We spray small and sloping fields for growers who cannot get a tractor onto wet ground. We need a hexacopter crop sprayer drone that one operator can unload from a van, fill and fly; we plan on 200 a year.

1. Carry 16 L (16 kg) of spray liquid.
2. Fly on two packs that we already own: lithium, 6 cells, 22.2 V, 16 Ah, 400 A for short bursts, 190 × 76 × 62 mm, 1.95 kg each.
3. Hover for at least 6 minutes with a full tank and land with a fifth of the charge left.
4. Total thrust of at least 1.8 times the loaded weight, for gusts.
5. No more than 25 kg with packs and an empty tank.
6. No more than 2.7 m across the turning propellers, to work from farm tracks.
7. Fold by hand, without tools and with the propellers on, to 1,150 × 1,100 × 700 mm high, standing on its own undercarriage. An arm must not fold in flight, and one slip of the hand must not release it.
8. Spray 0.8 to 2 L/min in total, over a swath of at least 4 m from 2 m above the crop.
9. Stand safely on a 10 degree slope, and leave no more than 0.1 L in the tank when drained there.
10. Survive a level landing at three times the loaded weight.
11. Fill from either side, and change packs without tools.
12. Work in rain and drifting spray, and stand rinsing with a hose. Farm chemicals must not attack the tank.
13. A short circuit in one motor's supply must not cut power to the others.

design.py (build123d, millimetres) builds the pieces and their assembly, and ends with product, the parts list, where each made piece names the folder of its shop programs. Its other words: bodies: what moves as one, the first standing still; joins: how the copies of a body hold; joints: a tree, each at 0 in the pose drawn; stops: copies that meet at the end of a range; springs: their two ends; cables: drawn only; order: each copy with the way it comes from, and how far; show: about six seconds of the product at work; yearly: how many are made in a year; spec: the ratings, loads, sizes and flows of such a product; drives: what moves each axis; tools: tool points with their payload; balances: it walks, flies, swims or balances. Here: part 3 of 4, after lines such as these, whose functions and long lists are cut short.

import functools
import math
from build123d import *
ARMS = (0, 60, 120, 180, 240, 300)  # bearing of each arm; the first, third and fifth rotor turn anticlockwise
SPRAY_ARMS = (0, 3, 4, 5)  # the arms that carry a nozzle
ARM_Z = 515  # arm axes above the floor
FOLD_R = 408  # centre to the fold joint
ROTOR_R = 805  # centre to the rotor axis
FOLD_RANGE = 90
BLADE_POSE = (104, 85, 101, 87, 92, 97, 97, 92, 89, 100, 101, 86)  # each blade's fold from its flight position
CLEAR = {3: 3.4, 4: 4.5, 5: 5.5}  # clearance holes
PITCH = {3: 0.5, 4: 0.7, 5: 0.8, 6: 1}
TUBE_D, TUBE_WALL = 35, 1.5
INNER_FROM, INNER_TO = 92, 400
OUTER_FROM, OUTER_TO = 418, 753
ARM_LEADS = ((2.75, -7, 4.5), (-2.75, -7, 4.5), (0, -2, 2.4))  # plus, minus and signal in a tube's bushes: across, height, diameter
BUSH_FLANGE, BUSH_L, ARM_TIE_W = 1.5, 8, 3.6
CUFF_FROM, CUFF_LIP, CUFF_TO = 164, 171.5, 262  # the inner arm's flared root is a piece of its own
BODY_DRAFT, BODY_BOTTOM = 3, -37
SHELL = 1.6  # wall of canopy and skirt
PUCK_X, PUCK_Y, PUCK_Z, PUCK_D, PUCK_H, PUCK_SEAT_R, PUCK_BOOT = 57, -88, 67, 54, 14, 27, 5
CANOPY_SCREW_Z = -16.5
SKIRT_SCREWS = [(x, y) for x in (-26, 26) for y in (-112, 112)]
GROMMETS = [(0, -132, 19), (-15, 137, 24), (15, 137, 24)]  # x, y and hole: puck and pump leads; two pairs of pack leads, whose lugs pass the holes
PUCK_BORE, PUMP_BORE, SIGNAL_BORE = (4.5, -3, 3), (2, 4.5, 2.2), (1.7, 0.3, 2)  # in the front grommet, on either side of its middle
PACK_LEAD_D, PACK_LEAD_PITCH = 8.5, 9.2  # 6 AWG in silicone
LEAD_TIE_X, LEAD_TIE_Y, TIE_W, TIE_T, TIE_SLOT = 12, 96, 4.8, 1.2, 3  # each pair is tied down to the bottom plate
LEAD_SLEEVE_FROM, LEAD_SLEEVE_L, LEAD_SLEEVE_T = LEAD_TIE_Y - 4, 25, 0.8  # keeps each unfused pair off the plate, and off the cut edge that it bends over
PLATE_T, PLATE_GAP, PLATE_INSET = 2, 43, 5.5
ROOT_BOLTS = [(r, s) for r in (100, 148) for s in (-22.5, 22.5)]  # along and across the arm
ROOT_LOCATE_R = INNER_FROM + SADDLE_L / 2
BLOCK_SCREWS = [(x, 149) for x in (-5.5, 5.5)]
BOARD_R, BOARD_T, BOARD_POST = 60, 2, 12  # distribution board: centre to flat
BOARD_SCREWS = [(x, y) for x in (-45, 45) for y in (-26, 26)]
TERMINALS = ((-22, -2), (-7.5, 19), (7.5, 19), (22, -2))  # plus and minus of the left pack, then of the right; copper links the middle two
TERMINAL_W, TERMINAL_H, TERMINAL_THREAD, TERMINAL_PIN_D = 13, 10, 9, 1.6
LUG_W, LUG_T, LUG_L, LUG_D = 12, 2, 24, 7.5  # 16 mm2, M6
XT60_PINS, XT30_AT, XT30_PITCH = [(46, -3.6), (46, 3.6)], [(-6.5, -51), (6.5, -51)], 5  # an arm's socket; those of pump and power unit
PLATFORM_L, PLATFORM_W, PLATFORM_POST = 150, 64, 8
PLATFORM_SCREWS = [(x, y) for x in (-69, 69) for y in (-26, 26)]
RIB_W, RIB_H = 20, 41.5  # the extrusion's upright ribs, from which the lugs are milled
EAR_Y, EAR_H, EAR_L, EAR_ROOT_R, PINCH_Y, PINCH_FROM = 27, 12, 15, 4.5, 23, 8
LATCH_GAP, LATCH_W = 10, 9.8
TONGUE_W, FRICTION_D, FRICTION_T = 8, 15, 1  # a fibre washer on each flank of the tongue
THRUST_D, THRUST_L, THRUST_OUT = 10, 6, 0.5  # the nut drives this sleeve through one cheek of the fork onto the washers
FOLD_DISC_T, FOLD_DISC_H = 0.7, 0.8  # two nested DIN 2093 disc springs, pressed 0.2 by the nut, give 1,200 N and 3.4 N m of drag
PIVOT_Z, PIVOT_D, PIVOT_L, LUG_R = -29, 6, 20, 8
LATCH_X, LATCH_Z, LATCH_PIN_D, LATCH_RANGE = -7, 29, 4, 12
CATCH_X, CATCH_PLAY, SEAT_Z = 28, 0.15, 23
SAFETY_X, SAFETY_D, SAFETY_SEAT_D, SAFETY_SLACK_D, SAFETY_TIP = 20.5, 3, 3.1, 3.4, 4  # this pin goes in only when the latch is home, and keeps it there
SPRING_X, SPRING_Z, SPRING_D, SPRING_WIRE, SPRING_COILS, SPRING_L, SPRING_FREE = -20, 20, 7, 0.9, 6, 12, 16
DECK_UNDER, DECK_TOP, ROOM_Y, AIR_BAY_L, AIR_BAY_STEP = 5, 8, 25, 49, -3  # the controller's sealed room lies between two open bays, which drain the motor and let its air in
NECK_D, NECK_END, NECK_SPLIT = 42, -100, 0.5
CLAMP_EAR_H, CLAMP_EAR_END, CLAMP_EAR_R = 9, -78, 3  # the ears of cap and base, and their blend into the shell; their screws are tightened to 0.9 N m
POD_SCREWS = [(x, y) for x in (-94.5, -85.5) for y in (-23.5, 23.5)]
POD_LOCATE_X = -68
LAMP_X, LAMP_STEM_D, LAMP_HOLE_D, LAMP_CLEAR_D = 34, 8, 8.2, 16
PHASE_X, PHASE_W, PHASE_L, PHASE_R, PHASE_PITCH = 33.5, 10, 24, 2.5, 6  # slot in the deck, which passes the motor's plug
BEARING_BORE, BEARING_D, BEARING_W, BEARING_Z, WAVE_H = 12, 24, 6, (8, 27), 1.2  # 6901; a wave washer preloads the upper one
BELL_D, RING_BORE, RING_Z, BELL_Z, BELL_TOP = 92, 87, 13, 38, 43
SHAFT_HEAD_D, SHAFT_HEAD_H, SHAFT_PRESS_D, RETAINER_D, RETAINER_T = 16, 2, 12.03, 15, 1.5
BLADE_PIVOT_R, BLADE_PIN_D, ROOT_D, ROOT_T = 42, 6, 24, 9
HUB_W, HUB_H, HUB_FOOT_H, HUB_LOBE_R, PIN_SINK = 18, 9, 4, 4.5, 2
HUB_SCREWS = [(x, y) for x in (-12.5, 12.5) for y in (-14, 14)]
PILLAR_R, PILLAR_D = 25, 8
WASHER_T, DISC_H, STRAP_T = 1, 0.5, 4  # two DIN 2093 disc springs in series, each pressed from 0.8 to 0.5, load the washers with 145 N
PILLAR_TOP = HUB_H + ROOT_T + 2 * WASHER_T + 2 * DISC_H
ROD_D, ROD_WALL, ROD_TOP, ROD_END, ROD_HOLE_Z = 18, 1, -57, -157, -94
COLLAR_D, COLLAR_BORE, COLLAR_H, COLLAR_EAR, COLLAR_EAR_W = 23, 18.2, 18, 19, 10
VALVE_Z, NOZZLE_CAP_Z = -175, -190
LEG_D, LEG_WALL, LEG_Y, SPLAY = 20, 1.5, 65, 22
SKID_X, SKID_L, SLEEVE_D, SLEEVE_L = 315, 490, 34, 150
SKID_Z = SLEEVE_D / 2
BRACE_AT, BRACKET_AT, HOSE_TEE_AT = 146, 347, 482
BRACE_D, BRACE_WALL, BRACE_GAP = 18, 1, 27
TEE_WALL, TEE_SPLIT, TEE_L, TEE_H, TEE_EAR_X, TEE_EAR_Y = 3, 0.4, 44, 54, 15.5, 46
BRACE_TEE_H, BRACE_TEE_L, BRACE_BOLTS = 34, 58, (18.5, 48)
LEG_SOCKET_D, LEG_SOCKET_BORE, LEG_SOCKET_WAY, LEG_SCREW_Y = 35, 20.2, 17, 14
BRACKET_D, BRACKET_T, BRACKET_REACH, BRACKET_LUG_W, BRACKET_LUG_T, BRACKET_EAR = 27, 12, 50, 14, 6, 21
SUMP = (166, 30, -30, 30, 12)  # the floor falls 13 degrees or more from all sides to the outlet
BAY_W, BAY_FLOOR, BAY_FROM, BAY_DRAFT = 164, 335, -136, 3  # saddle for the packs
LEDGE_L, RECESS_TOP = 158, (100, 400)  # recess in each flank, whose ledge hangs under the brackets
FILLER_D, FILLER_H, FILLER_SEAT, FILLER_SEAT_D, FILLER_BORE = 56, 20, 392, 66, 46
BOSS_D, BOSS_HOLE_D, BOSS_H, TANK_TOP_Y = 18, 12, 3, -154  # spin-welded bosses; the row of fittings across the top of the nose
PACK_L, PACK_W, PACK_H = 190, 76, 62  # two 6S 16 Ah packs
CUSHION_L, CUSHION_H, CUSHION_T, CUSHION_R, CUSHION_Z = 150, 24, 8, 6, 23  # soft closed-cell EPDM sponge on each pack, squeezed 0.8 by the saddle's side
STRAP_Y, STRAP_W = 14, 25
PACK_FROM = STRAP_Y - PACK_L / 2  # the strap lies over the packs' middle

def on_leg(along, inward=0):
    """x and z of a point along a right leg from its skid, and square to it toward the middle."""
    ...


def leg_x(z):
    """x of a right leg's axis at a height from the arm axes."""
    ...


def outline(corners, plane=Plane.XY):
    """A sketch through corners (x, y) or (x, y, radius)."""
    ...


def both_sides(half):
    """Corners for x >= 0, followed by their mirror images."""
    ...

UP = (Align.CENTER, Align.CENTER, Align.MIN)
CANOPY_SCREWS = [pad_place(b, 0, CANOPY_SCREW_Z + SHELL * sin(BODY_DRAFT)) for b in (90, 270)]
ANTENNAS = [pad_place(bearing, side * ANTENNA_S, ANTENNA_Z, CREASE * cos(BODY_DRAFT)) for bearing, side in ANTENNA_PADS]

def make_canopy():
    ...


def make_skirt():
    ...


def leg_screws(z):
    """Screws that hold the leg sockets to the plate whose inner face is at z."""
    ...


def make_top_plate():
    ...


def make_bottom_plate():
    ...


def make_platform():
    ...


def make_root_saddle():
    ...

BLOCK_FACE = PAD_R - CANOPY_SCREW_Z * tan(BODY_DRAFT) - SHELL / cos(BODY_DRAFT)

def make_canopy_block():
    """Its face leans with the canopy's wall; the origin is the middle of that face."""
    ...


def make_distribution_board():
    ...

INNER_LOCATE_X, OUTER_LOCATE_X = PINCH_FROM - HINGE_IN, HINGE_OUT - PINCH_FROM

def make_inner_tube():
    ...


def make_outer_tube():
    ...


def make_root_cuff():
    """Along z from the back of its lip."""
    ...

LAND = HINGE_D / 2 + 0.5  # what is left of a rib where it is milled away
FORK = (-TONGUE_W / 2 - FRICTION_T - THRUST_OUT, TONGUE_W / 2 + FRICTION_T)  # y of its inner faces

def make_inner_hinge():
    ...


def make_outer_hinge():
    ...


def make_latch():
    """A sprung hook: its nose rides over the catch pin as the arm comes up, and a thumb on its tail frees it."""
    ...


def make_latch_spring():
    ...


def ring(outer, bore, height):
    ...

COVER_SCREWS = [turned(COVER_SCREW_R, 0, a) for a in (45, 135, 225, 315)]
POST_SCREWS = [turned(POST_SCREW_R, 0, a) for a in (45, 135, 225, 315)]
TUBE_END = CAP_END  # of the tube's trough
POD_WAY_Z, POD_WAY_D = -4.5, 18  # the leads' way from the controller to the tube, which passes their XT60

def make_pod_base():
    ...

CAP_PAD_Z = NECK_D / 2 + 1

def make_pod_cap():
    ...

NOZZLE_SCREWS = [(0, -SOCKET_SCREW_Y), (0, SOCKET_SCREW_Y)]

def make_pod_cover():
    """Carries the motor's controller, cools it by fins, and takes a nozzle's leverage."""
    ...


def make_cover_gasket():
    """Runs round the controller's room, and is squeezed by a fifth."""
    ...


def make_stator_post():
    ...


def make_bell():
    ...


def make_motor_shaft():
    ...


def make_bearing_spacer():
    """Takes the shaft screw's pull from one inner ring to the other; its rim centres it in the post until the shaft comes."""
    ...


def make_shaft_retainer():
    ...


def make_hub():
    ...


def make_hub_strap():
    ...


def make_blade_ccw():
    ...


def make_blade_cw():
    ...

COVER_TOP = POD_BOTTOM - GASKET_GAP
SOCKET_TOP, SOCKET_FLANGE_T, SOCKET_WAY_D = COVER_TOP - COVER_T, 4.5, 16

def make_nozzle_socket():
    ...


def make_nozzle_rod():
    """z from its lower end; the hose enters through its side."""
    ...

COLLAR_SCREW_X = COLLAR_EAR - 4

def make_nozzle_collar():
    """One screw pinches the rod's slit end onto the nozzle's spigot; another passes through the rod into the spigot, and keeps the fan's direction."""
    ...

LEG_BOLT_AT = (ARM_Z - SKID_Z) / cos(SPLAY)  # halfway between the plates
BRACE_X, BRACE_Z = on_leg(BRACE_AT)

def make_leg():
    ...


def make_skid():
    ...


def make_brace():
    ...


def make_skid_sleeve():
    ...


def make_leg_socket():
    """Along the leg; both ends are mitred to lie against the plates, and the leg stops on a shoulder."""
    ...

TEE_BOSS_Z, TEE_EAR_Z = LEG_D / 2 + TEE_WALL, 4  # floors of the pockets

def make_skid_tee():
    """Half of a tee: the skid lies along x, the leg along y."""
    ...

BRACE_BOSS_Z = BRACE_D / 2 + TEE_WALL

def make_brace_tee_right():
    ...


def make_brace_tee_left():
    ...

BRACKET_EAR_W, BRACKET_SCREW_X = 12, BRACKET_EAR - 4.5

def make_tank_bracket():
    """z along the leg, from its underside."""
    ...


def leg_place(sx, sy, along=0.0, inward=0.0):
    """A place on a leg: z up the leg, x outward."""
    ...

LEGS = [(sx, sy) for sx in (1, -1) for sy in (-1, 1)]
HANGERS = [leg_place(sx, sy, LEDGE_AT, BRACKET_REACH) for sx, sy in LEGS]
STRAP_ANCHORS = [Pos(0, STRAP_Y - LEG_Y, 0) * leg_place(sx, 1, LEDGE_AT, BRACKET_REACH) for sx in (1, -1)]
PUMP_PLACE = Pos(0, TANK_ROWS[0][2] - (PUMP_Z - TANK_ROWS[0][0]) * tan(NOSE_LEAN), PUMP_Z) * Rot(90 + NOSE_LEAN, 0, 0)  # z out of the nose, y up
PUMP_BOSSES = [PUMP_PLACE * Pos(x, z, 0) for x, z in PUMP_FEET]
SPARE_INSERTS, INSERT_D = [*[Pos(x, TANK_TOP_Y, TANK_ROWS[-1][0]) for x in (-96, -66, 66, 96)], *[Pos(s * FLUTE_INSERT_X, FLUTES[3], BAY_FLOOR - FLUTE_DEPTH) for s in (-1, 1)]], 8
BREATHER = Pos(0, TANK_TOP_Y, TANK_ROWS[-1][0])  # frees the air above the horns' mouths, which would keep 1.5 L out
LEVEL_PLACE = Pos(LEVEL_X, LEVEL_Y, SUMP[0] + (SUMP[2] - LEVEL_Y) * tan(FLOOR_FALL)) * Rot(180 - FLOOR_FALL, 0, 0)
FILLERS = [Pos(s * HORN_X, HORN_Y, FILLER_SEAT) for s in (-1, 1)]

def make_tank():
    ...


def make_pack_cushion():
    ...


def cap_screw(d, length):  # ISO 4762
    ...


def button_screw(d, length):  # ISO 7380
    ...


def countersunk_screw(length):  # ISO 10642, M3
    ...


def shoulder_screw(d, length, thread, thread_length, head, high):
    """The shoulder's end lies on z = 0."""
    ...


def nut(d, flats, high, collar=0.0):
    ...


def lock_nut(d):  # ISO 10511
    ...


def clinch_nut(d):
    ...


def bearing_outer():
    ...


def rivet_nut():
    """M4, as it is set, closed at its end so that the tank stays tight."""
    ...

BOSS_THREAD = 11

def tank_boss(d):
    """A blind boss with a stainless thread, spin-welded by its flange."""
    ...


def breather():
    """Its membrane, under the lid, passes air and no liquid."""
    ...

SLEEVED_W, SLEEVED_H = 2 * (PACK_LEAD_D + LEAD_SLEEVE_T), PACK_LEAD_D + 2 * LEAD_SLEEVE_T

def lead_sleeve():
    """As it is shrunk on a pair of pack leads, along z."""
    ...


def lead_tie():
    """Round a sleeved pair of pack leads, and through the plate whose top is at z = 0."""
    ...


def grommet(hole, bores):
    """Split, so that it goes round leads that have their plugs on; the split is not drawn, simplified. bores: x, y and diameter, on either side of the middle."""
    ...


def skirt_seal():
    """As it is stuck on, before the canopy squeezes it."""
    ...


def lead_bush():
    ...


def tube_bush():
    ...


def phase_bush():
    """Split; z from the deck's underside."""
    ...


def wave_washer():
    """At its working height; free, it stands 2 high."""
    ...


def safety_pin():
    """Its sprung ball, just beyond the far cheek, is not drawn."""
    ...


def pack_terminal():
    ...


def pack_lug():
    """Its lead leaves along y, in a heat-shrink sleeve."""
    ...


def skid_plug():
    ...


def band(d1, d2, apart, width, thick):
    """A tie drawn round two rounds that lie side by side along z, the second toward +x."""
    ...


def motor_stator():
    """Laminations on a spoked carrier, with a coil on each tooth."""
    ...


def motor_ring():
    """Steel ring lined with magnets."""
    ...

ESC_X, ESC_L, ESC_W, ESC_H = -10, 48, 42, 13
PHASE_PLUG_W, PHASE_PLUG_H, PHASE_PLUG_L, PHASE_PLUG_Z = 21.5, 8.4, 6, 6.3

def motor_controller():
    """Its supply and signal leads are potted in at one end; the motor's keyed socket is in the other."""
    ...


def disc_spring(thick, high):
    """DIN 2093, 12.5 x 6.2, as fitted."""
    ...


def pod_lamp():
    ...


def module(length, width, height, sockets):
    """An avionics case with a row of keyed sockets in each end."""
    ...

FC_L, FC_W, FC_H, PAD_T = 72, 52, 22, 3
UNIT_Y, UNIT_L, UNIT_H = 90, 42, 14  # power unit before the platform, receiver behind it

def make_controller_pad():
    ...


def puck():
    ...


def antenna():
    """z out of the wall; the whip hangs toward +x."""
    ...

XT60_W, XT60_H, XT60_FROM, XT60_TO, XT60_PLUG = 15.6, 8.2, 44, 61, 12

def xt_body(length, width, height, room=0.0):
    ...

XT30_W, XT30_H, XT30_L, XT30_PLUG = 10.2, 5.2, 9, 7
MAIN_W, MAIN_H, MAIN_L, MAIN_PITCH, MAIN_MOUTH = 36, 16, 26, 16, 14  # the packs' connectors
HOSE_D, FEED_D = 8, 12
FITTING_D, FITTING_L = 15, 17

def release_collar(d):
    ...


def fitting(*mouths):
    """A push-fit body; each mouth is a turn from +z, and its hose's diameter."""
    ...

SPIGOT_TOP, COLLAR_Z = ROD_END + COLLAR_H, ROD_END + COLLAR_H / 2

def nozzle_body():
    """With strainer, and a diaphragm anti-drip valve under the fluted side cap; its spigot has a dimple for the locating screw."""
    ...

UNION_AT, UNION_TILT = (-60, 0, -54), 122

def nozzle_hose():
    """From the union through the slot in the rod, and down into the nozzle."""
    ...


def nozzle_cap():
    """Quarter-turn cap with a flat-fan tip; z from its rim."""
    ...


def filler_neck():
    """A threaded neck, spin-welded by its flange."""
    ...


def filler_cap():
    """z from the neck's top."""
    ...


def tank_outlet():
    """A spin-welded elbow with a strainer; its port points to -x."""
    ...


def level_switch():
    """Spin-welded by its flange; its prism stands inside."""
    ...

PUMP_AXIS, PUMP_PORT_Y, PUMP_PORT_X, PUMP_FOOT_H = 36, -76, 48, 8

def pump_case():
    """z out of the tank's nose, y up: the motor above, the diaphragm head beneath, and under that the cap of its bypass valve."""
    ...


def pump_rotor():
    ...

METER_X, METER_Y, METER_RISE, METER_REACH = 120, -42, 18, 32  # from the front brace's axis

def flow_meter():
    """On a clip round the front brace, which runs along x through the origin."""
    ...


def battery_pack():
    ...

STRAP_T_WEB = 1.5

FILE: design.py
def battery_strap():
    """Webbing with an eyelet at each end and a cam buckle; across the tank in x and z."""
    top = BAY_FLOOR + PACK_H

    def line(t):
        return [on_leg(BRACKET_AT + t, BRACKET_REACH - 11), (*on_leg(BRACKET_AT + t, BRACKET_REACH + 11 - t), 3.5 - t), (RECESS_TOP[0] + 2 + 1.04 * t, top + t, 6 + t)]

    under, over = line(0), line(STRAP_T_WEB)
    with BuildPart() as part:
        extrude(outline([*both_sides(under), *reversed(both_sides(over))], Plane.XZ), amount=STRAP_W / 2, both=True)
        with Locations((PACK_W + 8, 0, top)):
            Box(22, STRAP_W + 7, 6, align=UP)
        with Locations(*[Pos(0, -STRAP_Y, 0) * p for p in STRAP_ANCHORS]):
            Cylinder(CLEAR[5] / 2, 2 * BOSS_H, align=UP, mode=Mode.SUBTRACT)
    return part.part


# ================================================================ Places
FLIP, ALONG_X, TO_FRONT, TO_REAR = Rot(180, 0, 0), Rot(0, 90, 0), Rot(90, 0, 0), Rot(-90, 0, 0)
BODY = Pos(0, 0, ARM_Z)
PLATE_TOP, PLATE_UNDER = PLATE_GAP / 2 + PLATE_T, -PLATE_GAP / 2 - PLATE_T
BOARD_Z = PLATE_UNDER + BOARD_POST
PACK_LEAD_Z = (SLEEVED_H - PLATE_GAP) / 2
XT60_Z = BOARD_Z + BOARD_T + XT60_H / 2
PLATFORM_TOP = PLATE_TOP + PLATFORM_POST + PLATE_T
ARM = [BODY * Rot(0, 0, a) for a in ARMS]
HINGE = [p * Pos(FOLD_R, 0, 0) for p in ARM]
POD = [p * Pos(ROTOR_R, 0, 0) for p in ARM]
ROTOR = [p * Rot(0, 0, 90) for p in POD]
HUB = [p * Pos(0, 0, BELL_TOP) for p in ROTOR]
PIVOT = [p * Rot(0, 0, 180 * j) * Pos(BLADE_PIVOT_R, 0, HUB_H) for p in HUB for j in (0, 1)]
BLADE = [p * Pos(0, 0, WASHER_T + ROOT_T / 2) * Rot(0, 0, (-1) ** n * BLADE_POSE[n]) for n, p in enumerate(PIVOT)]
DROP = [POD[k] for k in SPRAY_ARMS]
HOSE_Z = -(TUBE_D + HOSE_D) / 2
UNION = [p * Pos(UNION_AT) * Rot(0, UNION_TILT, 0) for p in DROP]
HOSE_TIES_R = (322, 596)
SKID = [Pos(sx * SKID_X, 0, SKID_Z) * Rot(0, -sx * SPLAY, 0) for sx in (1, -1)]
SKID_TEE = [leg_place(sx, sy) * Rot(0, 0, 90) * Rot(90, 0, 0) for sx, sy in LEGS]  # z outward
BRACE_TEE = [Pos(sx * BRACE_X, sy * LEG_Y, BRACE_Z) * Rot(0, 0, 90 - 90 * sx) * TO_FRONT for sx, sy in LEGS]
BRACKET = [leg_place(sx, sy, BRACKET_AT) for sx, sy in LEGS]
TEE_OFF, TEE_REACH = (LEG_D + FITTING_D) / 2, FITTING_L + 4
LEG_TEE = [leg_place(sx, -1, HOSE_TEE_AT, -TEE_OFF) * Rot(0, 0, 90) * Rot(0, 90, 0) for sx in (1, -1)]  # its stem points down the leg
SPLIT_X, SPLIT_OFF = 124, (BRACE_D + FITTING_D) / 2
SPLITTER = Pos(SPLIT_X, LEG_Y, BRACE_Z + SPLIT_OFF) * Rot(0, 90, 0) * Rot(0, 0, -90)  # its stem points to the nose
METER = Pos(METER_X, -LEG_Y, BRACE_Z)
OUTLET = Pos(0, 0, SUMP[0])
PACK = [Pos(s * PACK_W / 2, PACK_FROM + PACK_L / 2, BAY_FLOOR) for s in (-1, 1)]
CUSHION = [p * Pos(s * PACK_W / 2, 0, CUSHION_Z) * Rot(0, 90 * s, 0) for s, p in zip((-1, 1), PACK)]
PACK_PLUG = [Pos(s * 19, 173, 421) * Rot(40, 0, 0) * Rot(0, 0, 90) * Rot(0, -90, 0) for s in (-1, 1)]  # x toward the craft
TERMINAL = [BODY * Pos(x, y, BOARD_Z + BOARD_T) for x, y in TERMINALS]
FOLD_PIN = [p * Pos(0, 0, PIVOT_Z) * TO_REAR for p in HINGE]  # z toward the pivot's head
XT30 = [BODY * Pos(x, y, BOARD_Z + BOARD_T) * Rot(0, 0, 90) * Rot(0, -90, 0) for x, y in XT30_AT]
PUCK = [BODY * Pos(s * PUCK_X, PUCK_Y, PUCK_Z) for s in (-1, 1)]

if __name__ == "__main__":
    saddle, inner_tube, outer_tube, cuff, block = make_root_saddle(), make_inner_tube(), make_outer_tube(), make_root_cuff(), make_canopy_block()
    inner_hinge, outer_hinge, latch, spring = make_inner_hinge(), make_outer_hinge(), make_latch(), make_latch_spring()
    pod_base, pod_cap, pod_cover, post, bell, shaft, retainer = make_pod_base(), make_pod_cap(), make_pod_cover(), make_stator_post(), make_bell(), make_motor_shaft(), make_shaft_retainer()
    hub, hub_strap, blade_ccw, blade_cw = make_hub(), make_hub_strap(), make_blade_ccw(), make_blade_cw()
    socket, rod, collar, hose, spacer = make_nozzle_socket(), make_nozzle_rod(), make_nozzle_collar(), nozzle_hose(), make_bearing_spacer()
    leg, leg_socket, skid, sleeve, brace, skid_tee, bracket = make_leg(), make_leg_socket(), make_skid(), make_skid_sleeve(), make_brace(), make_skid_tee(), make_tank_bracket()
    tee_right, tee_left, cushion = make_brace_tee_right(), make_brace_tee_left(), make_pack_cushion()
    stator, magnets, outer_ring, lamp, post_screw, plug, spare_nut, relief = motor_stator(), motor_ring(), bearing_outer(), pod_lamp(), countersunk_screw(8), skid_plug(), rivet_nut(), lead_tie()
    nozzle, tip, neck, filler, pack, gps, whip, bush = nozzle_body(), nozzle_cap(), filler_neck(), filler_cap(), battery_pack(), puck(), antenna(), lead_bush()
    gasket, controller, wave, end_bush, deck_bush, safety, terminal, lug = make_cover_gasket(), motor_controller(), wave_washer(), tube_bush(), phase_bush(), safety_pin(), pack_terminal(), pack_lug()
    eye, shrink = grommet(GROMMETS[1][2], [(PACK_LEAD_PITCH / 2, 0, PACK_LEAD_D)]), lead_sleeve()
    assembly = Compound(children=[
        BODY * Pos(0, 0, PLATE_UNDER) * make_bottom_plate(),  # Bottom plate-1
        BODY * Pos(0, 0, PLATE_GAP / 2) * make_top_plate(),  # Top plate-1
        BODY * make_canopy(),  # Canopy-1
        BODY * make_skirt(),  # Skirt-1
        *[BODY * Pos(x, y, -PLATE_GAP / 2) * clinch_nut(3) for x, y in SKIRT_SCREWS],  # Skirt nut
        *[BODY * Pos(x, y, PLATE_UNDER - SHELL - 1) * ring(9, 3, 1.2) for x, y in SKIRT_SCREWS],  # Skirt washer
        *[BODY * Pos(x, y, PLATE_UNDER - SHELL - 1) * FLIP * button_screw(3, 6) for x, y in SKIRT_SCREWS],  # Skirt screw
        BODY * skirt_seal(),  # Skirt seal-1
        *[BODY * Pos(x, y, BODY_BOTTOM) * eye for x, y, d in GROMMETS[1:]],  # Grommet
        BODY * Pos(*GROMMETS[0][:2], BODY_BOTTOM) * grommet(GROMMETS[0][2], [PUCK_BORE, PUMP_BORE, SIGNAL_BORE]),  # Nose grommet-1
        *[BODY * Pos(s * LEAD_TIE_X, LEAD_SLEEVE_FROM, PACK_LEAD_Z) * TO_REAR * shrink for s in (-1, 1)],  # Lead sleeve
        *[BODY * Pos(s * LEAD_TIE_X, LEAD_TIE_Y, -PLATE_GAP / 2) * relief for s in (-1, 1)],  # Lead tie
        *[BODY * Rot(0, 0, a) * Pos(0, BLOCK_FACE, CANOPY_SCREW_Z) * block for a in (0, 180)],  # Canopy block
        *[BODY * Pos(x, s * y, PLATE_UNDER) * FLIP * button_screw(3, 8) for s in (1, -1) for x, y in BLOCK_SCREWS],  # Block screw
        *[BODY * p * button_screw(3, 8) for p in CANOPY_SCREWS],  # Canopy screw
        *[p * gps for p in PUCK],  # Satellite puck
        *[BODY * p * whip for p in ANTENNAS],  # Antenna
        *[BODY * p * Pos(0, 0, -SHELL) * FLIP * nut(6.35, 8, 1.8) for p in ANTENNAS],  # Antenna nut
        *[BODY * Pos(x, y, PLATE_UNDER) * ring(4.2, 3, BOARD_POST) for x, y in BOARD_SCREWS],  # Board standoff
        BODY * Pos(0, 0, BOARD_Z) * make_distribution_board(),  # Distribution board-1

        *[BODY * Pos(x, y, BOARD_Z + BOARD_T) * button_screw(3, 8) for x, y in BOARD_SCREWS],  # Board screw
        *[p * terminal for p in TERMINAL],  # Pack terminal
        *[p * Pos(0, 0, TERMINAL_H) * lug for p in TERMINAL],  # Pack lug
        *[p * Pos(0, 0, TERMINAL_H + LUG_T) * ring(12, 6.4, 1.6) for p in TERMINAL],  # Terminal washer
        *[p * Pos(0, 0, TERMINAL_H + LUG_T + 1.6) * button_screw(6, 12) for p in TERMINAL],  # Terminal screw
        *[p * Pos(XT60_FROM, 0, XT60_Z) * xt_body(XT60_TO - XT60_FROM, XT60_W, XT60_H, 7) for p in ARM],  # Arm socket
        *[p * Pos(XT60_TO, 0, XT60_Z) * xt_body(XT60_PLUG, XT60_W, XT60_H, -7) for p in ARM],  # Arm plug
        *[p * xt_body(XT30_L, XT30_W, XT30_H, 5) for p in XT30],  # Accessory socket
        *[p * Pos(XT30_L, 0, 0) * xt_body(XT30_PLUG, XT30_W, XT30_H, -5) for p in XT30],  # Accessory plug
        *[BODY * Pos(x, y, PLATE_GAP / 2) * ring(4.2, 3, PLATFORM_POST + PLATE_T) for x, y in PLATFORM_SCREWS],  # Platform standoff
        BODY * Pos(0, 0, PLATFORM_TOP - PLATE_T) * make_platform(),  # Platform-1
        *[BODY * Pos(x, y, PLATFORM_TOP) * button_screw(3, 8) for x, y in PLATFORM_SCREWS],  # Platform screw
        BODY * Pos(0, 0, PLATFORM_TOP) * make_controller_pad(),  # Controller pad-1
        BODY * Pos(0, 0, PLATFORM_TOP + PAD_T) * module(FC_L, FC_W, FC_H, 5),  # Flight controller-1
        BODY * Pos(0, -UNIT_Y, PLATE_TOP) * Rot(0, 0, 90) * module(UNIT_L, 34, UNIT_H, 2),  # Power unit-1
        BODY * Pos(0, UNIT_Y, PLATE_TOP) * Rot(0, 0, 90) * module(UNIT_L, 41, UNIT_H, 3),  # Receiver-1
        *[p * Pos(ROOT_LOCATE_R, 0, 0) * turn * saddle for p in ARM for turn in (FLIP, Rot())],  # Root saddle
        *[p * Pos(r, s, PLATE_TOP) * cap_screw(4, 50) for p in ARM for r, s in ROOT_BOLTS],  # Root bolt
        *[p * Pos(r, s, PLATE_UNDER) * FLIP * clinch_nut(4) for p in ARM for r, s in ROOT_BOLTS],  # Root nut
        *[p * Pos(ROOT_LOCATE_R, 0, PLATE_TOP) * button_screw(3, 8) for p in ARM],  # Root locating screw
        *[p * Pos(INNER_FROM, 0, 0) * inner_tube for p in ARM],  # Inner tube
        *[p * end * ALONG_X * end_bush for p in ARM for end in (Pos(INNER_FROM, 0, 0), Pos(OUTER_TO, 0, 0) * Rot(0, 0, 180))],  # Tube bush
        *[p * Pos(INNER_FROM - BUSH_FLANGE - ARM_TIE_W / 2, *ARM_LEADS[1][:2]) * ALONG_X * Rot(0, 0, 90) * band(ARM_LEADS[0][2], ARM_LEADS[0][2], 2 * ARM_LEADS[0][0], ARM_TIE_W, 1.1) for p in ARM],  # Arm lead tie
        *[p * Pos(CUFF_LIP, 0, 0) * ALONG_X * cuff for p in ARM],  # Root cuff
        *[p * inner_hinge for p in HINGE],  # Inner hinge
        *[p * outer_hinge for p in HINGE],  # Outer hinge
        *[p * Pos(x, s * PINCH_Y, EAR_H / 2) * cap_screw(3, 12) for p in HINGE for x in (INNER_LOCATE_X, OUTER_LOCATE_X) for s in (-1, 1)],  # Hinge pinch screw
        *[p * Pos(x, 0, LAND) * button_screw(3, 5) for p in HINGE for x in (INNER_LOCATE_X, OUTER_LOCATE_X)],  # Hinge locating screw
        *[p * Pos(0, 0, RIB_W / 2 + FOLD_DISC_T + FOLD_DISC_H - PIVOT_L) * shoulder_screw(PIVOT_D, PIVOT_L, 5, 9.5, 10, 3) for p in FOLD_PIN],  # Fold pivot
        *[p * Pos(0, 0, RIB_W / 2 + z) * disc_spring(FOLD_DISC_T, FOLD_DISC_H) for p in FOLD_PIN for z in (0, FOLD_DISC_T)],  # Fold disc spring
        *[p * turn * Pos(0, 0, TONGUE_W / 2) * ring(FRICTION_D, 6.2, FRICTION_T) for p in FOLD_PIN for turn in (Rot(), FLIP)],  # Fold washer
        *[p * FLIP * Pos(0, 0, FORK[1]) * ring(THRUST_D, PIVOT_D + 0.05, THRUST_L) for p in FOLD_PIN],  # Fold sleeve
        *[p * FLIP * Pos(0, 0, FORK[1] + THRUST_L) * lock_nut(5) for p in FOLD_PIN],  # Fold nut
        *[p * latch for p in HINGE],  # Latch
        *[p * Pos(SPRING_X, 0, SPRING_Z) * spring for p in HINGE],  # Latch spring
        *[p * Pos(x, LATCH_GAP / 2, LATCH_Z) * TO_FRONT * shoulder_screw(LATCH_PIN_D, (RIB_W + LATCH_GAP) / 2, 3, 5, 7, 2) for p in HINGE for x in (LATCH_X, CATCH_X)],  # Latch pin
        *[p * Pos(SAFETY_X, RIB_W / 2, LATCH_Z) * TO_REAR * safety for p in HINGE],  # Safety pin
        *[p * Pos(OUTER_FROM, 0, 0) * outer_tube for p in ARM],  # Outer tube
        *[p * pod_base for p in POD],  # Pod base
        *[p * pod_cap for p in POD],  # Pod cap
        *[p * Pos(x, y, NECK_SPLIT + CLAMP_EAR_H) * cap_screw(3, 16) for p in POD for x, y in POD_SCREWS],  # Pod clamp screw
        *[p * Pos(POD_LOCATE_X, 0, CAP_PAD_Z) * button_screw(3, 6) for p in POD],  # Pod locating screw
        *[p * Pos(ESC_X, 0, COVER_TOP) * controller for p in POD],  # Motor controller
        *[p * Pos(ESC_X + ESC_L / 2, 0, COVER_TOP + PHASE_PLUG_Z) * xt_body(PHASE_PLUG_L, PHASE_PLUG_W, PHASE_PLUG_H, -7) for p in POD],  # Phase plug
        *[p * Pos(PHASE_X, 0, DECK_UNDER) * deck_bush for p in POD],  # Phase bush
        *[p * Pos(TUBE_END + 0.05, 0, POD_WAY_Z) * ALONG_X * bush for p in POD],  # Lead bush
        *[p * Pos(0, 0, COVER_TOP) * gasket for p in POD],  # Cover gasket
        *[p * Pos(0, 0, SOCKET_TOP) * pod_cover for p in POD],  # Pod cover
        *[p * Pos(x, y, SOCKET_TOP) * FLIP * button_screw(3, 10) for p in POD for x, y in COVER_SCREWS],  # Cover screw
        *[p * Pos(LAMP_X, 0, SOCKET_TOP) * lamp for p in POD],  # Position lamp
        *[p * post for p in POD],  # Stator post
        *[p * Pos(x, y, DECK_UNDER) * FLIP * post_screw for p in POD for x, y in POST_SCREWS],  # Post screw
        *[p * stator for p in POD],  # Motor stator
        *[p * Pos(0, 0, z) * outer_ring for p in POD for z in BEARING_Z],  # Bearing outer ring
        *[p * Pos(0, 0, z) * ring(15.8, BEARING_BORE, BEARING_W) for p in POD for z in BEARING_Z],  # Bearing inner ring
        *[p * Pos(0, 0, BEARING_Z[1] - WAVE_H) * wave for p in POD],  # Bearing wave washer
        *[p * Pos(0, 0, BEARING_Z[0] + BEARING_W) * spacer for p in ROTOR],  # Bearing spacer
        *[p * magnets for p in ROTOR],  # Motor magnet ring
        *[p * bell for p in ROTOR],  # Bell
        *[p * shaft for p in ROTOR],  # Motor shaft
        *[p * Pos(0, 0, BEARING_Z[0] - RETAINER_T) * retainer for p in ROTOR],  # Shaft retainer
        *[p * Pos(0, 0, BEARING_Z[0] - RETAINER_T) * FLIP * button_screw(4, 10) for p in ROTOR],  # Shaft screw
        *[p * hub for p in HUB],  # Hub
        *[p * Pos(x, y, HUB_FOOT_H) * cap_screw(3, 10) for p in HUB for x, y in HUB_SCREWS],  # Hub screw
        *[p * Pos(0, 0, PILLAR_TOP) * hub_strap for p in HUB],  # Hub strap
        *[p * Pos(s * PILLAR_R, 0, PILLAR_TOP + STRAP_T) * button_screw(3, 12) for p in HUB for s in (-1, 1)],  # Hub strap screw
        *[p * Pos(0, 0, -PIN_SINK) * shoulder_screw(BLADE_PIN_D, PIN_SINK + PILLAR_TOP - HUB_H + STRAP_T, 5, 6.5, 10, 2) for p in PIVOT],  # Blade pivot
        *[p * Pos(0, 0, z) * ring(14, 6.2, WASHER_T) for p in PIVOT for z in (0, WASHER_T + ROOT_T)],  # Blade washer
        *[p * Pos(0, 0, 2 * WASHER_T + ROOT_T) * seat * disc_spring(0.35, DISC_H) for p in PIVOT for seat in (Location(), Pos(0, 0, 2 * DISC_H) * FLIP)],  # Blade disc spring
        *[BLADE[2 * k + j] * blade_ccw for k in (0, 2, 4) for j in (0, 1)],  # Blade CCW
        *[BLADE[2 * k + j] * blade_cw for k in (1, 3, 5) for j in (0, 1)],  # Blade CW
        *[p * socket for p in DROP],  # Nozzle socket
        *[p * Pos(x, y, SOCKET_TOP - SOCKET_FLANGE_T) * FLIP * cap_screw(3, 8) for p in DROP for x, y in NOZZLE_SCREWS],  # Nozzle screw
        *[p * Pos(0, 0, ROD_END) * rod for p in DROP],  # Nozzle rod
        *[p * Pos(0, 0, COLLAR_Z) * collar for p in DROP],  # Nozzle collar
        *[p * Pos(COLLAR_SCREW_X, -COLLAR_EAR_W / 2, COLLAR_Z) * TO_FRONT * cap_screw(3, 10) for p in DROP],  # Collar screw
        *[p * Pos(-COLLAR_D / 2, 0, COLLAR_Z) * Rot(0, -90, 0) * button_screw(3, 5) for p in DROP],  # Nozzle locating screw
        *[p * nozzle for p in DROP],  # Nozzle body
        *[p * Pos(0, 0, NOZZLE_CAP_Z) * tip for p in DROP],  # Nozzle cap
        *[p * hose for p in DROP],  # Nozzle hose
        *[p * fitting((0, HOSE_D), (180, HOSE_D)) for p in UNION],  # Hose union
        *[p * Rot(0, a, 0) * Pos(0, 0, FITTING_L) * release_collar(HOSE_D) for p in UNION for a in (0, 180)],  # Union collar
        *[ARM[k] * Pos(r, 0, 0) * ALONG_X * band(TUBE_D, HOSE_D, -HOSE_Z, 16, 0.8) for k in SPRAY_ARMS for r in HOSE_TIES_R],  # Hose band
        *[leg_place(sx, sy, LEG_BOLT_AT) * leg_socket for sx, sy in LEGS],  # Leg socket
        *[BODY * Pos(x, y, s * PLATE_TOP) * Rot(90 - 90 * s, 0, 0) * button_screw(3, 8) for s in (-1, 1) for x, y in leg_screws(s * PLATE_GAP / 2)],  # Socket screw
        *[leg_place(sx, sy) * leg for sx, sy in LEGS],  # Leg
        *[BODY * Pos(sx * leg_x(0), sy * (LEG_Y + LEG_SOCKET_D / 2), 0) * Rot(-90 * sy, 0, 0) * cap_screw(4, 40) for sx, sy in LEGS],  # Leg bolt
        *[BODY * Pos(sx * leg_x(0), sy * (LEG_Y - LEG_SOCKET_D / 2), 0) * Rot(90 * sy, 0, 0) * lock_nut(4) for sx, sy in LEGS],  # Leg nut
        *[p * TO_FRONT * Rot(0, 0, 90) * skid for p in SKID],  # Skid
        *[p * Rot(-90 * s, 0, 0) * Pos(0, 0, SKID_L / 2 + 3 - SLEEVE_L) * sleeve for p in SKID for s in (-1, 1)],  # Skid sleeve
        *[p * Rot(-90 * s, 0, 0) * Pos(0, 0, SKID_L / 2) * plug for p in SKID for s in (-1, 1)],  # Skid plug
        *[p * Rot(0, a, 0) * skid_tee for p in SKID_TEE for a in (0, 180)],  # Skid tee
        *[p * Pos(0, 0, TEE_BOSS_Z) * cap_screw(3, 35) for p in SKID_TEE],  # Skid bolt
        *[p * FLIP * Pos(0, 0, TEE_BOSS_Z) * Rot(0, 0, 30) * lock_nut(3) for p in SKID_TEE],  # Skid nut
        *[p * Pos(s * TEE_EAR_X, TEE_EAR_Y, TEE_EAR_Z) * cap_screw(3, 16) for p in SKID_TEE for s in (-1, 1)],  # Tee screw
        *[p * Pos(s * TEE_EAR_X, TEE_EAR_Y, -TEE_EAR_Z) * FLIP * Rot(0, 0, 30) * lock_nut(3) for p in SKID_TEE for s in (-1, 1)],  # Tee nut
        *[Pos(0, sy * LEG_Y, BRACE_Z) * ALONG_X * brace for sy in (-1, 1)],  # Brace
        *[p * tee_right for p in BRACE_TEE],  # Brace tee right
        *[p * Rot(0, 180, 0) * tee_left for p in BRACE_TEE],  # Brace tee left
        *[p * Pos(-BRACE_BOLTS[0], 0, TEE_EAR_Z) * cap_screw(3, 16) for p in BRACE_TEE],  # Brace pinch screw
        *[p * Pos(-BRACE_BOLTS[0], 0, -TEE_EAR_Z) * FLIP * Rot(0, 0, 30) * lock_nut(3) for p in BRACE_TEE],  # Brace pinch nut
        *[p * Pos(-BRACE_BOLTS[1], 0, BRACE_BOSS_Z) * cap_screw(3, 30) for p in BRACE_TEE],  # Brace bolt
        *[p * Pos(-BRACE_BOLTS[1], 0, -BRACE_BOSS_Z) * FLIP * Rot(0, 0, 30) * lock_nut(3) for p in BRACE_TEE],  # Brace nut
        *[p * bracket for p in BRACKET],  # Tank bracket
        *[p * Pos(BRACKET_SCREW_X, -BRACKET_EAR_W / 2, BRACKET_T / 2) * TO_FRONT * cap_screw(3, 12) for p in BRACKET],  # Bracket screw
        *[p * Pos(0, -BRACKET_D / 2, BRACKET_T / 2) * TO_FRONT * button_screw(3, 5) for p in BRACKET],  # Bracket locating screw
        Location() * make_tank(),  # Tank-1
        *[p * tank_boss(5) for p in (*HANGERS, *STRAP_ANCHORS)],  # Tank boss M5
        *[p * tank_boss(4) for p in PUMP_BOSSES],  # Tank boss M4
        *[p * spare_nut for p in SPARE_INSERTS],  # Tank rivet nut
        BREATHER * breather(),  # Breather-1
        *[p * Pos(0, 0, BOSS_H + BRACKET_LUG_T) * button_screw(5, 16) for p in HANGERS],  # Hanger screw
        *[p * neck for p in FILLERS],  # Filler neck
        *[p * Pos(0, 0, FILLER_H) * filler for p in FILLERS],  # Filler cap
        OUTLET * tank_outlet(),  # Tank outlet-1
        LEVEL_PLACE * level_switch(),  # Level switch-1
        PUMP_PLACE * pump_case(),  # Pump case-1
        PUMP_PLACE * pump_rotor(),  # Pump rotor-1
        *[p * Pos(0, 0, BOSS_H + PUMP_FOOT_H) * button_screw(4, 16) for p in PUMP_BOSSES],  # Pump screw
        METER * flow_meter(),  # Flow meter-1
        SPLITTER * fitting((0, HOSE_D), (180, HOSE_D), (90, FEED_D)),  # Reducing tee-1
        SPLITTER * ALONG_X * Pos(0, 0, TEE_REACH + 2 * (FEED_D - HOSE_D)) * release_collar(FEED_D),  # Feed collar-1
        *[SPLITTER * Rot(0, a, 0) * Pos(0, 0, TEE_REACH) * release_collar(HOSE_D) for a in (0, 180)],  # Reducing tee collar
        Pos(SPLIT_X + 15, LEG_Y, BRACE_Z) * Rot(0, -90, 0) * band(BRACE_D, FITTING_D, SPLIT_OFF, 4.8, 1.2),  # Brace tie-1
        *[p * fitting((0, HOSE_D), (180, HOSE_D), (90, HOSE_D)) for p in LEG_TEE],  # Hose tee
        *[p * Rot(0, a, 0) * Pos(0, 0, TEE_REACH) * release_collar(HOSE_D) for p in LEG_TEE for a in (0, 180, 90)],  # Tee collar
        *[leg_place(sx, -1, HOSE_TEE_AT - 15) * band(LEG_D, FITTING_D, TEE_OFF, 4.8, 1.2) for sx in (1, -1)],  # Leg tie
        *[leg_place(sx, -1, 255) * Rot(0, 0, -50 * sx) * band(LEG_D, HOSE_D, (LEG_D + HOSE_D) / 2, 16, 0.8) for sx in (1, -1)],  # Leg hose band
        *[p * cushion for p in CUSHION],  # Pack cushion
        *[p * pack for p in PACK],  # Battery pack
        *[p * Pos(-MAIN_L, 0, 0) * xt_body(MAIN_L, MAIN_W, MAIN_H, MAIN_MOUTH) for p in PACK_PLUG],  # Supply socket
        *[p * xt_body(MAIN_L, MAIN_W, MAIN_H, -MAIN_MOUTH) for p in PACK_PLUG],  # Pack plug
        Pos(0, STRAP_Y, 0) * battery_strap(),  # Battery strap-1
        *[p * Pos(0, 0, BOSS_H + STRAP_T_WEB) * button_screw(5, 10) for p in STRAP_ANCHORS],  # Strap screw
    ])


# ================================================================ Product
def made(name, material, finish, **more):
    return {name: {"folder": name.lower().replace(" ", "_"), "material": material, "finish": finish, **more}}


def unit(name, sold_as, material, finish, grams, **more):
    return {name: {"bought": sold_as, "material": material, "finish": finish, "grams": grams, **more}}


def standard(sold_as, *names, finish="stainless steel"):
    return {name: {"bought": sold_as, "finish": finish} for name in names}


def thread(male, d, start, end, pitch=None):
    return [{"male": male, "d": d, "pitch": pitch or PITCH[d], "from": [0, 0, start], "to": [0, 0, end]}]


ALLOY, NYLON, BLACK, TUBE_BLACK = "aluminium 6061-T6", "PA6-GF30", "#1b1b1d anodised", "#242527 anodised"
NOZZLE = "sprayer nozzle with anti-drip valve, strainer and quarter-turn cap, flat fan 110-015, 0.5 L/min at 2 bar"
MOTOR = "frameless brushless outrunner motor 8120, 36 slots, 42 poles, 100 KV, 48 V 2500 W"
PUMP = "diaphragm pump 5 L/min with 4 bar bypass valve, brushless motor 48 V 60 W and its controller"
PIECES = {
    **made("Bottom plate", ALLOY, BLACK), **made("Top plate", ALLOY, BLACK), **made("Platform", ALLOY, BLACK),
    **made("Canopy", "ASA", "#f6f5f7 plastic"), **made("Skirt", "ASA", "#f6f5f7 plastic"), **made("Canopy block", ALLOY, "aluminium"),
    **made("Distribution board", "FR4", "green"), **made("Controller pad", "foam", "grey foam"), **made("Root saddle", ALLOY, BLACK),
    **made("Inner tube", ALLOY, TUBE_BLACK), **made("Outer tube", ALLOY, TUBE_BLACK), **made("Root cuff", "rubber EPDM", "#242527 rubber"),
    **made("Inner hinge", ALLOY, BLACK), **made("Outer hinge", ALLOY, BLACK), **made("Latch", ALLOY, BLACK), **made("Latch spring", "stainless steel 304", "stainless steel"),
    **made("Pod base", "aluminium A380", "#2e2c2b paint"), **made("Pod cap", "aluminium A380", "#1b1b1d paint"), **made("Pod cover", ALLOY, BLACK), **made("Cover gasket", "rubber EPDM", "black rubber"),
    **made("Stator post", ALLOY, "aluminium"), **made("Bearing spacer", ALLOY, "aluminium"), **made("Bell", ALLOY, BLACK), **made("Motor shaft", "stainless steel 420", "stainless steel"), **made("Shaft retainer", "stainless steel 304", "stainless steel"),
    **made("Hub", ALLOY, BLACK), **made("Hub strap", ALLOY, BLACK), **made("Blade CCW", NYLON, "#232325 plastic"), **made("Blade CW", NYLON, "#232325 plastic"),
    **made("Nozzle socket", ALLOY, TUBE_BLACK), **made("Nozzle rod", ALLOY, TUBE_BLACK), **made("Nozzle collar", ALLOY, BLACK),
    **made("Leg socket", ALLOY, BLACK), **made("Leg", ALLOY, BLACK), **made("Skid", ALLOY, BLACK), **made("Brace", ALLOY, BLACK), **made("Skid sleeve", "foam", "#262628 foam"),
    **made("Skid tee", NYLON, "black plastic"), **made("Brace tee right", NYLON, "black plastic"), **made("Brace tee left", NYLON, "black plastic"), **made("Tank bracket", ALLOY, BLACK),
    **made("Tank", "HDPE", "#efefe9 plastic"), **made("Pack cushion", "foam", "#262628 foam"),
    **standard("CLINCH M3", "Skirt nut"), **standard("CLINCH M4", "Root nut"), **standard("STANDOFF M3x12", "Board standoff"), **standard("STANDOFF M3x10", "Platform standoff"),
    **standard("ISO7380 M3x6", "Skirt screw", "Pod locating screw"), **standard("ISO7380 M3x5", "Hinge locating screw", "Nozzle locating screw", "Bracket locating screw"),
    **standard("ISO7380 M3x8", "Block screw", "Canopy screw", "Board screw", "Platform screw", "Root locating screw", "Socket screw"), **standard("ISO7380 M3x10", "Cover screw"),
    **standard("ISO7380 M3x12", "Hub strap screw", finish="blackened steel"), **standard("ISO4762 M3x30", "Brace bolt"), **standard("ISO4762 M3x35", "Skid bolt"),
    **standard("ISO7380 M6x12", "Terminal screw"), **standard("ISO7089 M6", "Terminal washer"),
    **standard("ISO7380 M4x10", "Shaft screw"), **standard("ISO7380 M4x16", "Pump screw"), **standard("ISO7380 M5x16", "Hanger screw"), **standard("ISO7380 M5x10", "Strap screw"),
    **standard("ISO4762 M3x10", "Hub screw", "Collar screw"), **standard("ISO4762 M3x12", "Hinge pinch screw", "Bracket screw"),
    **standard("ISO4762 M3x16", "Tee screw", "Brace pinch screw", "Pod clamp screw"), **standard("ISO4762 M4x40", "Leg bolt"), **standard("ISO4762 M4x50", "Root bolt"),
    **standard("ISO10642 M3x8", "Post screw"), **standard("ISO4762 M3x8", "Nozzle screw"),
    **standard("ISO10511 M3", "Skid nut", "Tee nut", "Brace pinch nut", "Brace nut"), **standard("ISO10511 M4", "Leg nut"), **standard("ISO7040 M5", "Fold nut"),
    **standard("BEARING 6901", "Bearing outer ring", "Bearing inner ring"),
    **unit("Fold pivot", "low-head shoulder screw 6 x 20, M5, hardened stainless 416", "stainless steel", "stainless steel", 7.6, threads=thread(True, 5, 0, -9.5)),
    **unit("Fold disc spring", "disc spring DIN 2093 A, 12.5 x 6.2 x 0.7, 660 N", "stainless steel 301", "stainless steel", 0.5, flexible=True),
    **unit("Fold washer", "self-adhesive fibre friction washer 6.2 x 15 x 1", "phenolic laminate", "dark grey plastic", 0.2),
    **unit("Fold sleeve", "ground spacer sleeve 6 x 10 x 6", "stainless steel", "stainless steel", 2.4),
    **unit("Safety pin", "detent pin 3 x 20 with lanyard", "stainless steel", "blackened steel", 2.5),
    **unit("Bearing wave washer", "wave spring washer for bearing 6901, 23.6 x 20 x 0.3, 30 N", "stainless steel 301", "stainless steel", 0.3, flexible=True),
    **unit("Latch pin", "low-head shoulder screw 4 x 15, M3, hardened stainless 416", "stainless steel", "stainless steel", 2.3, threads=thread(True, 3, 0, -5)),
    **unit("Blade pivot", "low-head shoulder screw 6 x 18, M5, 12.9, black zinc flake", "alloy steel 12.9", "blackened steel", 6.1, threads=thread(True, 5, 0, -6.5)),
    **unit("Blade washer", "nylon friction washer 6.2 x 14 x 1", "nylon", "grey plastic", 0.2),
    **unit("Blade disc spring", "disc spring DIN 2093 C, 12.5 x 6.2 x 0.35, 151 N", "stainless steel 301", "stainless steel", 0.25, flexible=True),
    **unit("Motor stator", MOTOR, "copper on silicon steel", "copper", 330), **unit("Motor magnet ring", MOTOR, "steel and NdFeB", "#3b3836 paint", 215),
    **unit("Motor controller", "potted FOC motor controller 12S 80 A, 120 A peak, with 12 V lamp output, potted leads and an MR60 socket", "aluminium and epoxy", "black plastic", 60),
    **unit("Phase plug", "MR60 keyed three-pole cable plug 60 A", "nylon and brass", "yellow plastic", 4),
    **unit("Position lamp", "LED position lamp 12 V 1 W", "PC", "clear", 2),
    **unit("Flight controller", "agricultural flight controller 5 V 2 W with gyros, accelerometers and barometer", "aluminium", "dark grey paint", 87),
    **unit("Power unit", "power management unit 11 to 53 V in, 5 V 3 A out", "aluminium", "black plastic", 41),
    **unit("Receiver", "2.4 GHz control and telemetry receiver 5 V 1 W", "ABS", "dark grey plastic", 25),
    **unit("Satellite puck", "GNSS receiver and compass puck 5 V 0.5 W", "ABS", "white plastic", 40),
    **unit("Antenna", "2.4 GHz elbow whip antenna, SMA bulkhead", "TPE and brass", "black plastic", 8, threads=thread(True, 6.35, 0, -SHELL - 2.2, 0.706)),
    **unit("Antenna nut", "SMA bulkhead nut 1/4-36", "brass", "brass", 0.4, threads=thread(False, 6.35, 0, 1.8, 0.706)),
    **unit("Arm socket", "XT60PW board socket 60 A", "nylon and brass", "yellow plastic", 4), **unit("Arm plug", "XT60 cable plug 60 A", "nylon and brass", "yellow plastic", 3.5),
    **unit("Accessory socket", "XT30UPB board socket 15 A", "nylon and brass", "yellow plastic", 1), **unit("Accessory plug", "XT30 cable plug 15 A", "nylon and brass", "yellow plastic", 1),
    **unit("Lead bush", "split cable grommet for an 18 hole, three bores", "rubber EPDM", "black rubber", 1.9), **unit("Tube bush", "split cable plug for 35 x 1.5 tube, three bores", "rubber EPDM", "black rubber", 4),
    **unit("Phase bush", "split cable grommet for a 24 x 10 slot, three bores", "rubber EPDM", "black rubber", 1),
    **unit("Skirt seal", "self-adhesive closed-cell sponge strip 3 x 2", "foam", "#262628 foam", 1),
    **unit("Skirt washer", "sealing washer 3 x 9 x 1.2", "rubber EPDM", "black rubber", 0.1),
    **unit("Grommet", "split cable grommet for a 24 hole in 1.6 mm wall, two bores", "rubber EPDM", "black rubber", 2.6),
    **unit("Nose grommet", "split cable grommet for a 19 hole in 1.6 mm wall, six bores", "rubber EPDM", "black rubber", 2),
    **unit("Supply socket", "QS10 anti-spark cable socket, two shrouded 10 mm contacts, 180 A, 400 A for 10 s", "nylon and brass", "#e8a21c plastic", 24),
    **unit("Pack plug", "QS10 cable plug, two 10 mm pins, 180 A, 400 A for 10 s", "nylon and brass", "#e8a21c plastic", 24),
    **unit("Pack terminal", "press-fit power terminal M6, 25 pins, 350 A", "brass", "tin", 12, threads=thread(False, 6, TERMINAL_H, TERMINAL_H - TERMINAL_THREAD)),
    **unit("Pack lug", "tubular crimp lug for 6 AWG, M6 eye, sleeved", "copper, tinned", "tin", 4.9),
    **unit("Lead sleeve", "adhesive-lined heat-shrink sleeve 24/8, 25 long", "polyethylene", "black plastic", 0.9),
    **unit("Battery pack", "lithium polymer pack 6S 22.2 V 16 Ah 25C with protection, thermistor and pull tab", "lithium cells", "#d9d9d6 plastic", 1950),
    **unit("Battery strap", "webbing strap 25 mm with cam buckle and eyelets", "webbing", "black fabric", 28, flexible=True),
    **unit("Tank boss M5", "blind spin-weld boss with stainless M5 thread", "HDPE", "#efefe9 plastic", 4, threads=thread(False, 5, BOSS_H, BOSS_H - BOSS_THREAD)),
    **unit("Tank boss M4", "blind spin-weld boss with stainless M4 thread", "HDPE", "#efefe9 plastic", 3.5, threads=thread(False, 4, BOSS_H, BOSS_H - BOSS_THREAD)),
    **unit("Tank rivet nut", "closed-end sealing rivet nut M4", "stainless steel", "stainless steel", 4.3, set=True, threads=thread(False, 4, 1, -9.5)),
    **unit("Breather", "spin-weld membrane breather", "HDPE", "#efefe9 plastic", 1.5),
    **unit("Filler neck", "spin-weld tank neck 56 mm", "HDPE", "#efefe9 plastic", 13, threads=thread(True, FILLER_D, FILLER_H, 3, 3)),
    **unit("Filler cap", "vented screw cap 56 mm with liner", "PP", "#efefe9 plastic", 28, threads=thread(False, FILLER_D, 0, -16, 3)),
    **unit("Tank outlet", "spin-weld elbow outlet with strainer, 12 mm push-fit", "HDPE", "black plastic", 12),
    **unit("Level switch", "spin-weld optical level switch 5 V", "HDPE", "black plastic", 6),
    **unit("Pump case", PUMP, "nylon and aluminium", "black plastic", 300), **unit("Pump rotor", PUMP, "steel", "steel", 90),
    **unit("Flow meter", "turbine flow meter 0.3 to 6 L/min, 5 V, 12 mm push-fit, on a sprung tube clip", "acetal", "black plastic", 35),
    **unit("Nozzle body", NOZZLE, "PP", "black plastic", 25),
    **unit("Nozzle cap", NOZZLE, "acetal", "#19b583 plastic", 7),
    **unit("Nozzle hose", "polyurethane hose 8 x 5, 10 bar", "TPU", "#e9e9e2 plastic", 5, flexible=True),
    **unit("Hose union", "push-fit union 8 mm, 10 bar", "PBT", "black plastic", 6), **unit("Union collar", "push-fit union 8 mm, 10 bar", "acetal", "#4a6fd8 plastic", 0.5),
    **unit("Hose tee", "push-fit tee 8 mm, 10 bar", "PBT", "black plastic", 10), **unit("Tee collar", "push-fit tee 8 mm, 10 bar", "acetal", "#4a6fd8 plastic", 0.5),
    **unit("Reducing tee", "push-fit reducing tee 12 to 8 mm, 10 bar", "PBT", "black plastic", 14),
    **unit("Reducing tee collar", "push-fit reducing tee 12 to 8 mm, 10 bar", "acetal", "#4a6fd8 plastic", 0.5), **unit("Feed collar", "push-fit reducing tee 12 to 8 mm, 10 bar", "acetal", "#4a6fd8 plastic", 0.8),
    **unit("Hose band", "hook-and-loop tie 16 x 150", "nylon", "black fabric", 1.2, flexible=True), **unit("Leg hose band", "hook-and-loop tie 16 x 100", "nylon", "black fabric", 0.8, flexible=True),
    **unit("Leg tie", "nylon tie 4.8 wide, black", "nylon", "black plastic", 0.8, flexible=True), **unit("Brace tie", "nylon tie 4.8 wide, black", "nylon", "black plastic", 0.8, flexible=True),
    **unit("Lead tie", "nylon tie 4.8 wide, black", "nylon", "black plastic", 0.6, flexible=True), **unit("Arm lead tie", "nylon tie 3.6 wide, black", "nylon", "black plastic", 0.2, flexible=True),
    **unit("Skid plug", "ribbed end plug for 20 x 1.5 tube", "polyethylene", "black plastic", 1.5),
}


def at(place, x=0.0, y=0.0, z=0.0):
    return [round(v, 3) for v in (place * Pos(x, y, z)).position]


def way(place, x, y, z):
    return [round(v, 5) for v in ((place * Pos(x, y, z)).position - place.position).normalized()]


def of(name, k=0, each=1):
    """The k-th set of a piece's copies."""
    return [f"{name}-{k * each + i + 1}" for i in range(each)]


def sets(k, *names):
    """The k-th set of each name; a name comes alone or with its count."""
    return [copy for n in names for copy in (of(n, k) if isinstance(n, str) else of(n[0], k, n[1]))]


def blades(k):
    return of(("Blade CCW", "Blade CW")[k % 2], k // 2, 2)


SIX = range(len(ARMS))
BLADE_STOP = 116.6  # either way from the flight position, a blade's neck meets its pillar
SAFETY_PULL = RIB_W + SAFETY_TIP + 2
BODIES, JOINTS, STOPS, SPRINGS, DRIVES = {"frame": ["Bottom plate-1"]}, [], [], [], []

for k in SIX:
    n, arm, hinge = k + 1, f"arm {k + 1}", HINGE[k]
    BODIES[arm] = [*sets(k, "Outer hinge", "Outer tube", "Pod base", "Pod cap", ("Pod clamp screw", 4), "Pod locating screw", "Motor controller", "Lead bush", "Pod cover", ("Cover screw", 4), "Position lamp",
                         "Cover gasket", "Phase plug", "Phase bush", "Stator post", ("Post screw", 4), "Motor stator", ("Bearing outer ring", 2), "Bearing wave washer", ("Fold washer", 2)),
                   *sets(2 * k + 1, ("Hinge pinch screw", 2), "Hinge locating screw", "Latch pin", "Tube bush")]
    if k in SPRAY_ARMS:
        d = SPRAY_ARMS.index(k)
        BODIES[arm] += [*sets(d, "Nozzle socket", ("Nozzle screw", 2), "Nozzle rod", "Nozzle collar", "Collar screw", "Nozzle locating screw", "Nozzle body", "Nozzle cap", "Nozzle hose", "Hose union", ("Union collar", 2)), *of("Hose band", 2 * d + 1)]
    BODIES[f"latch {n}"], BODIES[f"pin {n}"] = of("Latch", k), of("Safety pin", k)
    BODIES[f"rotor {n}"] = sets(k, "Bell", "Motor magnet ring", "Motor shaft", "Shaft retainer", "Shaft screw", ("Bearing inner ring", 2), "Bearing spacer", "Hub", ("Hub screw", 4), "Hub strap", ("Hub strap screw", 2),
                                ("Blade pivot", 2), ("Blade washer", 4), ("Blade disc spring", 4))
    JOINTS += [
        {"name": f"latch {n}", "type": "hinge", "on": "frame", "moves": f"latch {n}", "at": at(hinge, LATCH_X, 0, LATCH_Z), "axis": way(hinge, 0, -1, 0), "range": [0, LATCH_RANGE], "after": {f"pin {n}": SAFETY_PULL}},
        {"name": f"fold {n}", "type": "hinge", "on": "frame", "moves": arm, "at": at(hinge, 0, 0, PIVOT_Z), "axis": way(hinge, 0, 1, 0), "range": [0, FOLD_RANGE],
         "after": {f"pin {n}": SAFETY_PULL, f"latch {n}": LATCH_RANGE}, "holds_by": [f"Latch-{n}", f"Latch pin-{2 * n}"]},
        {"name": f"pin {n}", "type": "slide", "on": arm, "moves": f"pin {n}", "at": at(hinge, SAFETY_X, 0, LATCH_Z), "axis": way(hinge, 0, 1, 0), "range": [0, SAFETY_PULL], "comes_out": True},
        {"name": f"rotor {n}", "type": "hinge", "on": arm, "moves": f"rotor {n}", "at": at(POD[k]), "axis": [0, 0, (-1) ** k]}]
    STOPS += [{"joint": joint, "at": end, "between": [f"{moving}-{n}", f"Inner hinge-{n}"]}
              for joint, moving, ends in ((f"fold {n}", "Outer hinge", (0, FOLD_RANGE)), (f"latch {n}", "Latch", (0, LATCH_RANGE))) for end in ends]
    SPRINGS += [{"copy": f"Latch spring-{n}", "from": ["frame", at(hinge, SPRING_X, 0, SPRING_Z)], "to": [f"latch {n}", at(hinge, SPRING_X, 0, SPRING_Z + SPRING_L)]}]
    DRIVES += [{"joint": f"rotor {n}", "by": [f"Motor stator-{n}", f"Motor magnet ring-{n}"], "rated": 2.5, "peak": 5.25, "speed": 3840 * 6, "brake": False}]
    for j, copy in enumerate(blades(k)):
        b, other = 2 * k + j, 2 * k + 1 - j
        BODIES[f"blade {b + 1}"] = [copy]
        JOINTS += [{"name": f"blade {b + 1}", "type": "hinge", "on": f"rotor {n}", "moves": f"blade {b + 1}", "at": at(PIVOT[b]), "axis": [0, 0, (-1) ** j],
                    "range": [-BLADE_STOP - BLADE_POSE[b], BLADE_STOP - BLADE_POSE[b]], "after": {f"blade {other + 1}": -BLADE_POSE[other]}, "holds_by": [f"Blade washer-{2 * b + 2}", copy]}]
        STOPS += [{"joint": f"blade {b + 1}", "at": s * BLADE_STOP - BLADE_POSE[b], "between": [copy, f"Hub-{n}"]} for s in (-1, 1)]
BODIES["pump rotor"] = ["Pump rotor-1"]
JOINTS += [{"name": "pump", "type": "hinge", "on": "frame", "moves": "pump rotor", "at": at(PUMP_PLACE, 0, 0, PUMP_AXIS), "axis": way(PUMP_PLACE, 0, 1, 0)}]
DRIVES += [{"joint": "pump", "by": ["Pump case-1", "Pump rotor-1"], "rated": 0.15, "peak": 0.3, "speed": 3000 * 6, "brake": False}]


def joined(how, firsts, seconds):
    """Each of firsts with its one of seconds; where there are fewer of these, each takes an equal share."""
    return [[a, seconds[i * len(seconds) // len(firsts)], how] for i, a in enumerate(firsts)]


def every(name, count):
    return of(name, 0, count)


JOINS = [
    *joined("press", every("Skirt nut", 4) + every("Root nut", 24) + every("Board standoff", 4), ["Bottom plate-1"]), *joined("press", every("Platform standoff", 4), ["Top plate-1"]),
    *joined("solder", every("Arm socket", 6) + every("Accessory socket", 2), ["Distribution board-1"]), *joined("tie", every("Lead tie", 2), ["Bottom plate-1"]),
    *joined("tie", every("Lead sleeve", 2), every("Lead tie", 2)), *joined("press", every("Pack terminal", 4), ["Distribution board-1"]),
    # Plugs hold by their sprung contacts, and pull out by hand
    *joined("press", every("Arm plug", 6), every("Arm socket", 6)), *joined("press", every("Accessory plug", 2), every("Accessory socket", 2)), *joined("press", every("Pack plug", 2), every("Supply socket", 2)),
    *joined("press", every("Phase plug", 6), every("Motor controller", 6)),
    # Double-sided tape
    *joined("glue", ["Platform-1", "Flight controller-1"], ["Controller pad-1"]), *joined("glue", ["Power unit-1", "Receiver-1"], ["Top plate-1"]), *joined("glue", every("Pack cushion", 2), every("Battery pack", 2)),
    ["Skirt seal-1", "Skirt-1", "glue"], *joined("glue", every("Fold washer", 12), every("Outer hinge", 6)),
    # The pucks sit on hook-and-loop pads, and come off with their leads before the canopy is lifted
    *joined("glue", every("Satellite puck", 2), ["Canopy-1"]),
    *joined("snap", ["Nose grommet-1", *every("Grommet", 2)], ["Skirt-1"]), *joined("clamp", every("Root saddle", 12), every("Inner tube", 6)), *joined("press", every("Root cuff", 6), every("Inner tube", 6)),
    *joined("clamp", every("Inner hinge", 6), every("Inner tube", 6)), *joined("clamp", every("Outer hinge", 6), every("Outer tube", 6)),
    *joined("clamp", every("Pod base", 6), every("Outer tube", 6)), *joined("clamp", every("Pod cap", 6), every("Outer tube", 6)),
    *joined("glue", every("Motor controller", 6), every("Pod cover", 6)), *joined("glue", every("Position lamp", 6), every("Pod cover", 6)), *joined("press", every("Lead bush", 6), every("Pod base", 6)),
    *joined("press", every("Phase bush", 6), every("Pod base", 6)), *joined("press", every("Tube bush", 12), [f"{tube} tube-{k + 1}" for k in SIX for tube in ("Inner", "Outer")]),
    *joined("glue", every("Motor stator", 6), every("Stator post", 6)), *joined("glue", every("Motor magnet ring", 6), every("Bell", 6)), *joined("press", every("Motor shaft", 6), every("Bell", 6)),
    # With retaining compound, as the warm post gives up the fit
    *joined("press", every("Bearing outer ring", 12)[::2], every("Stator post", 6)),
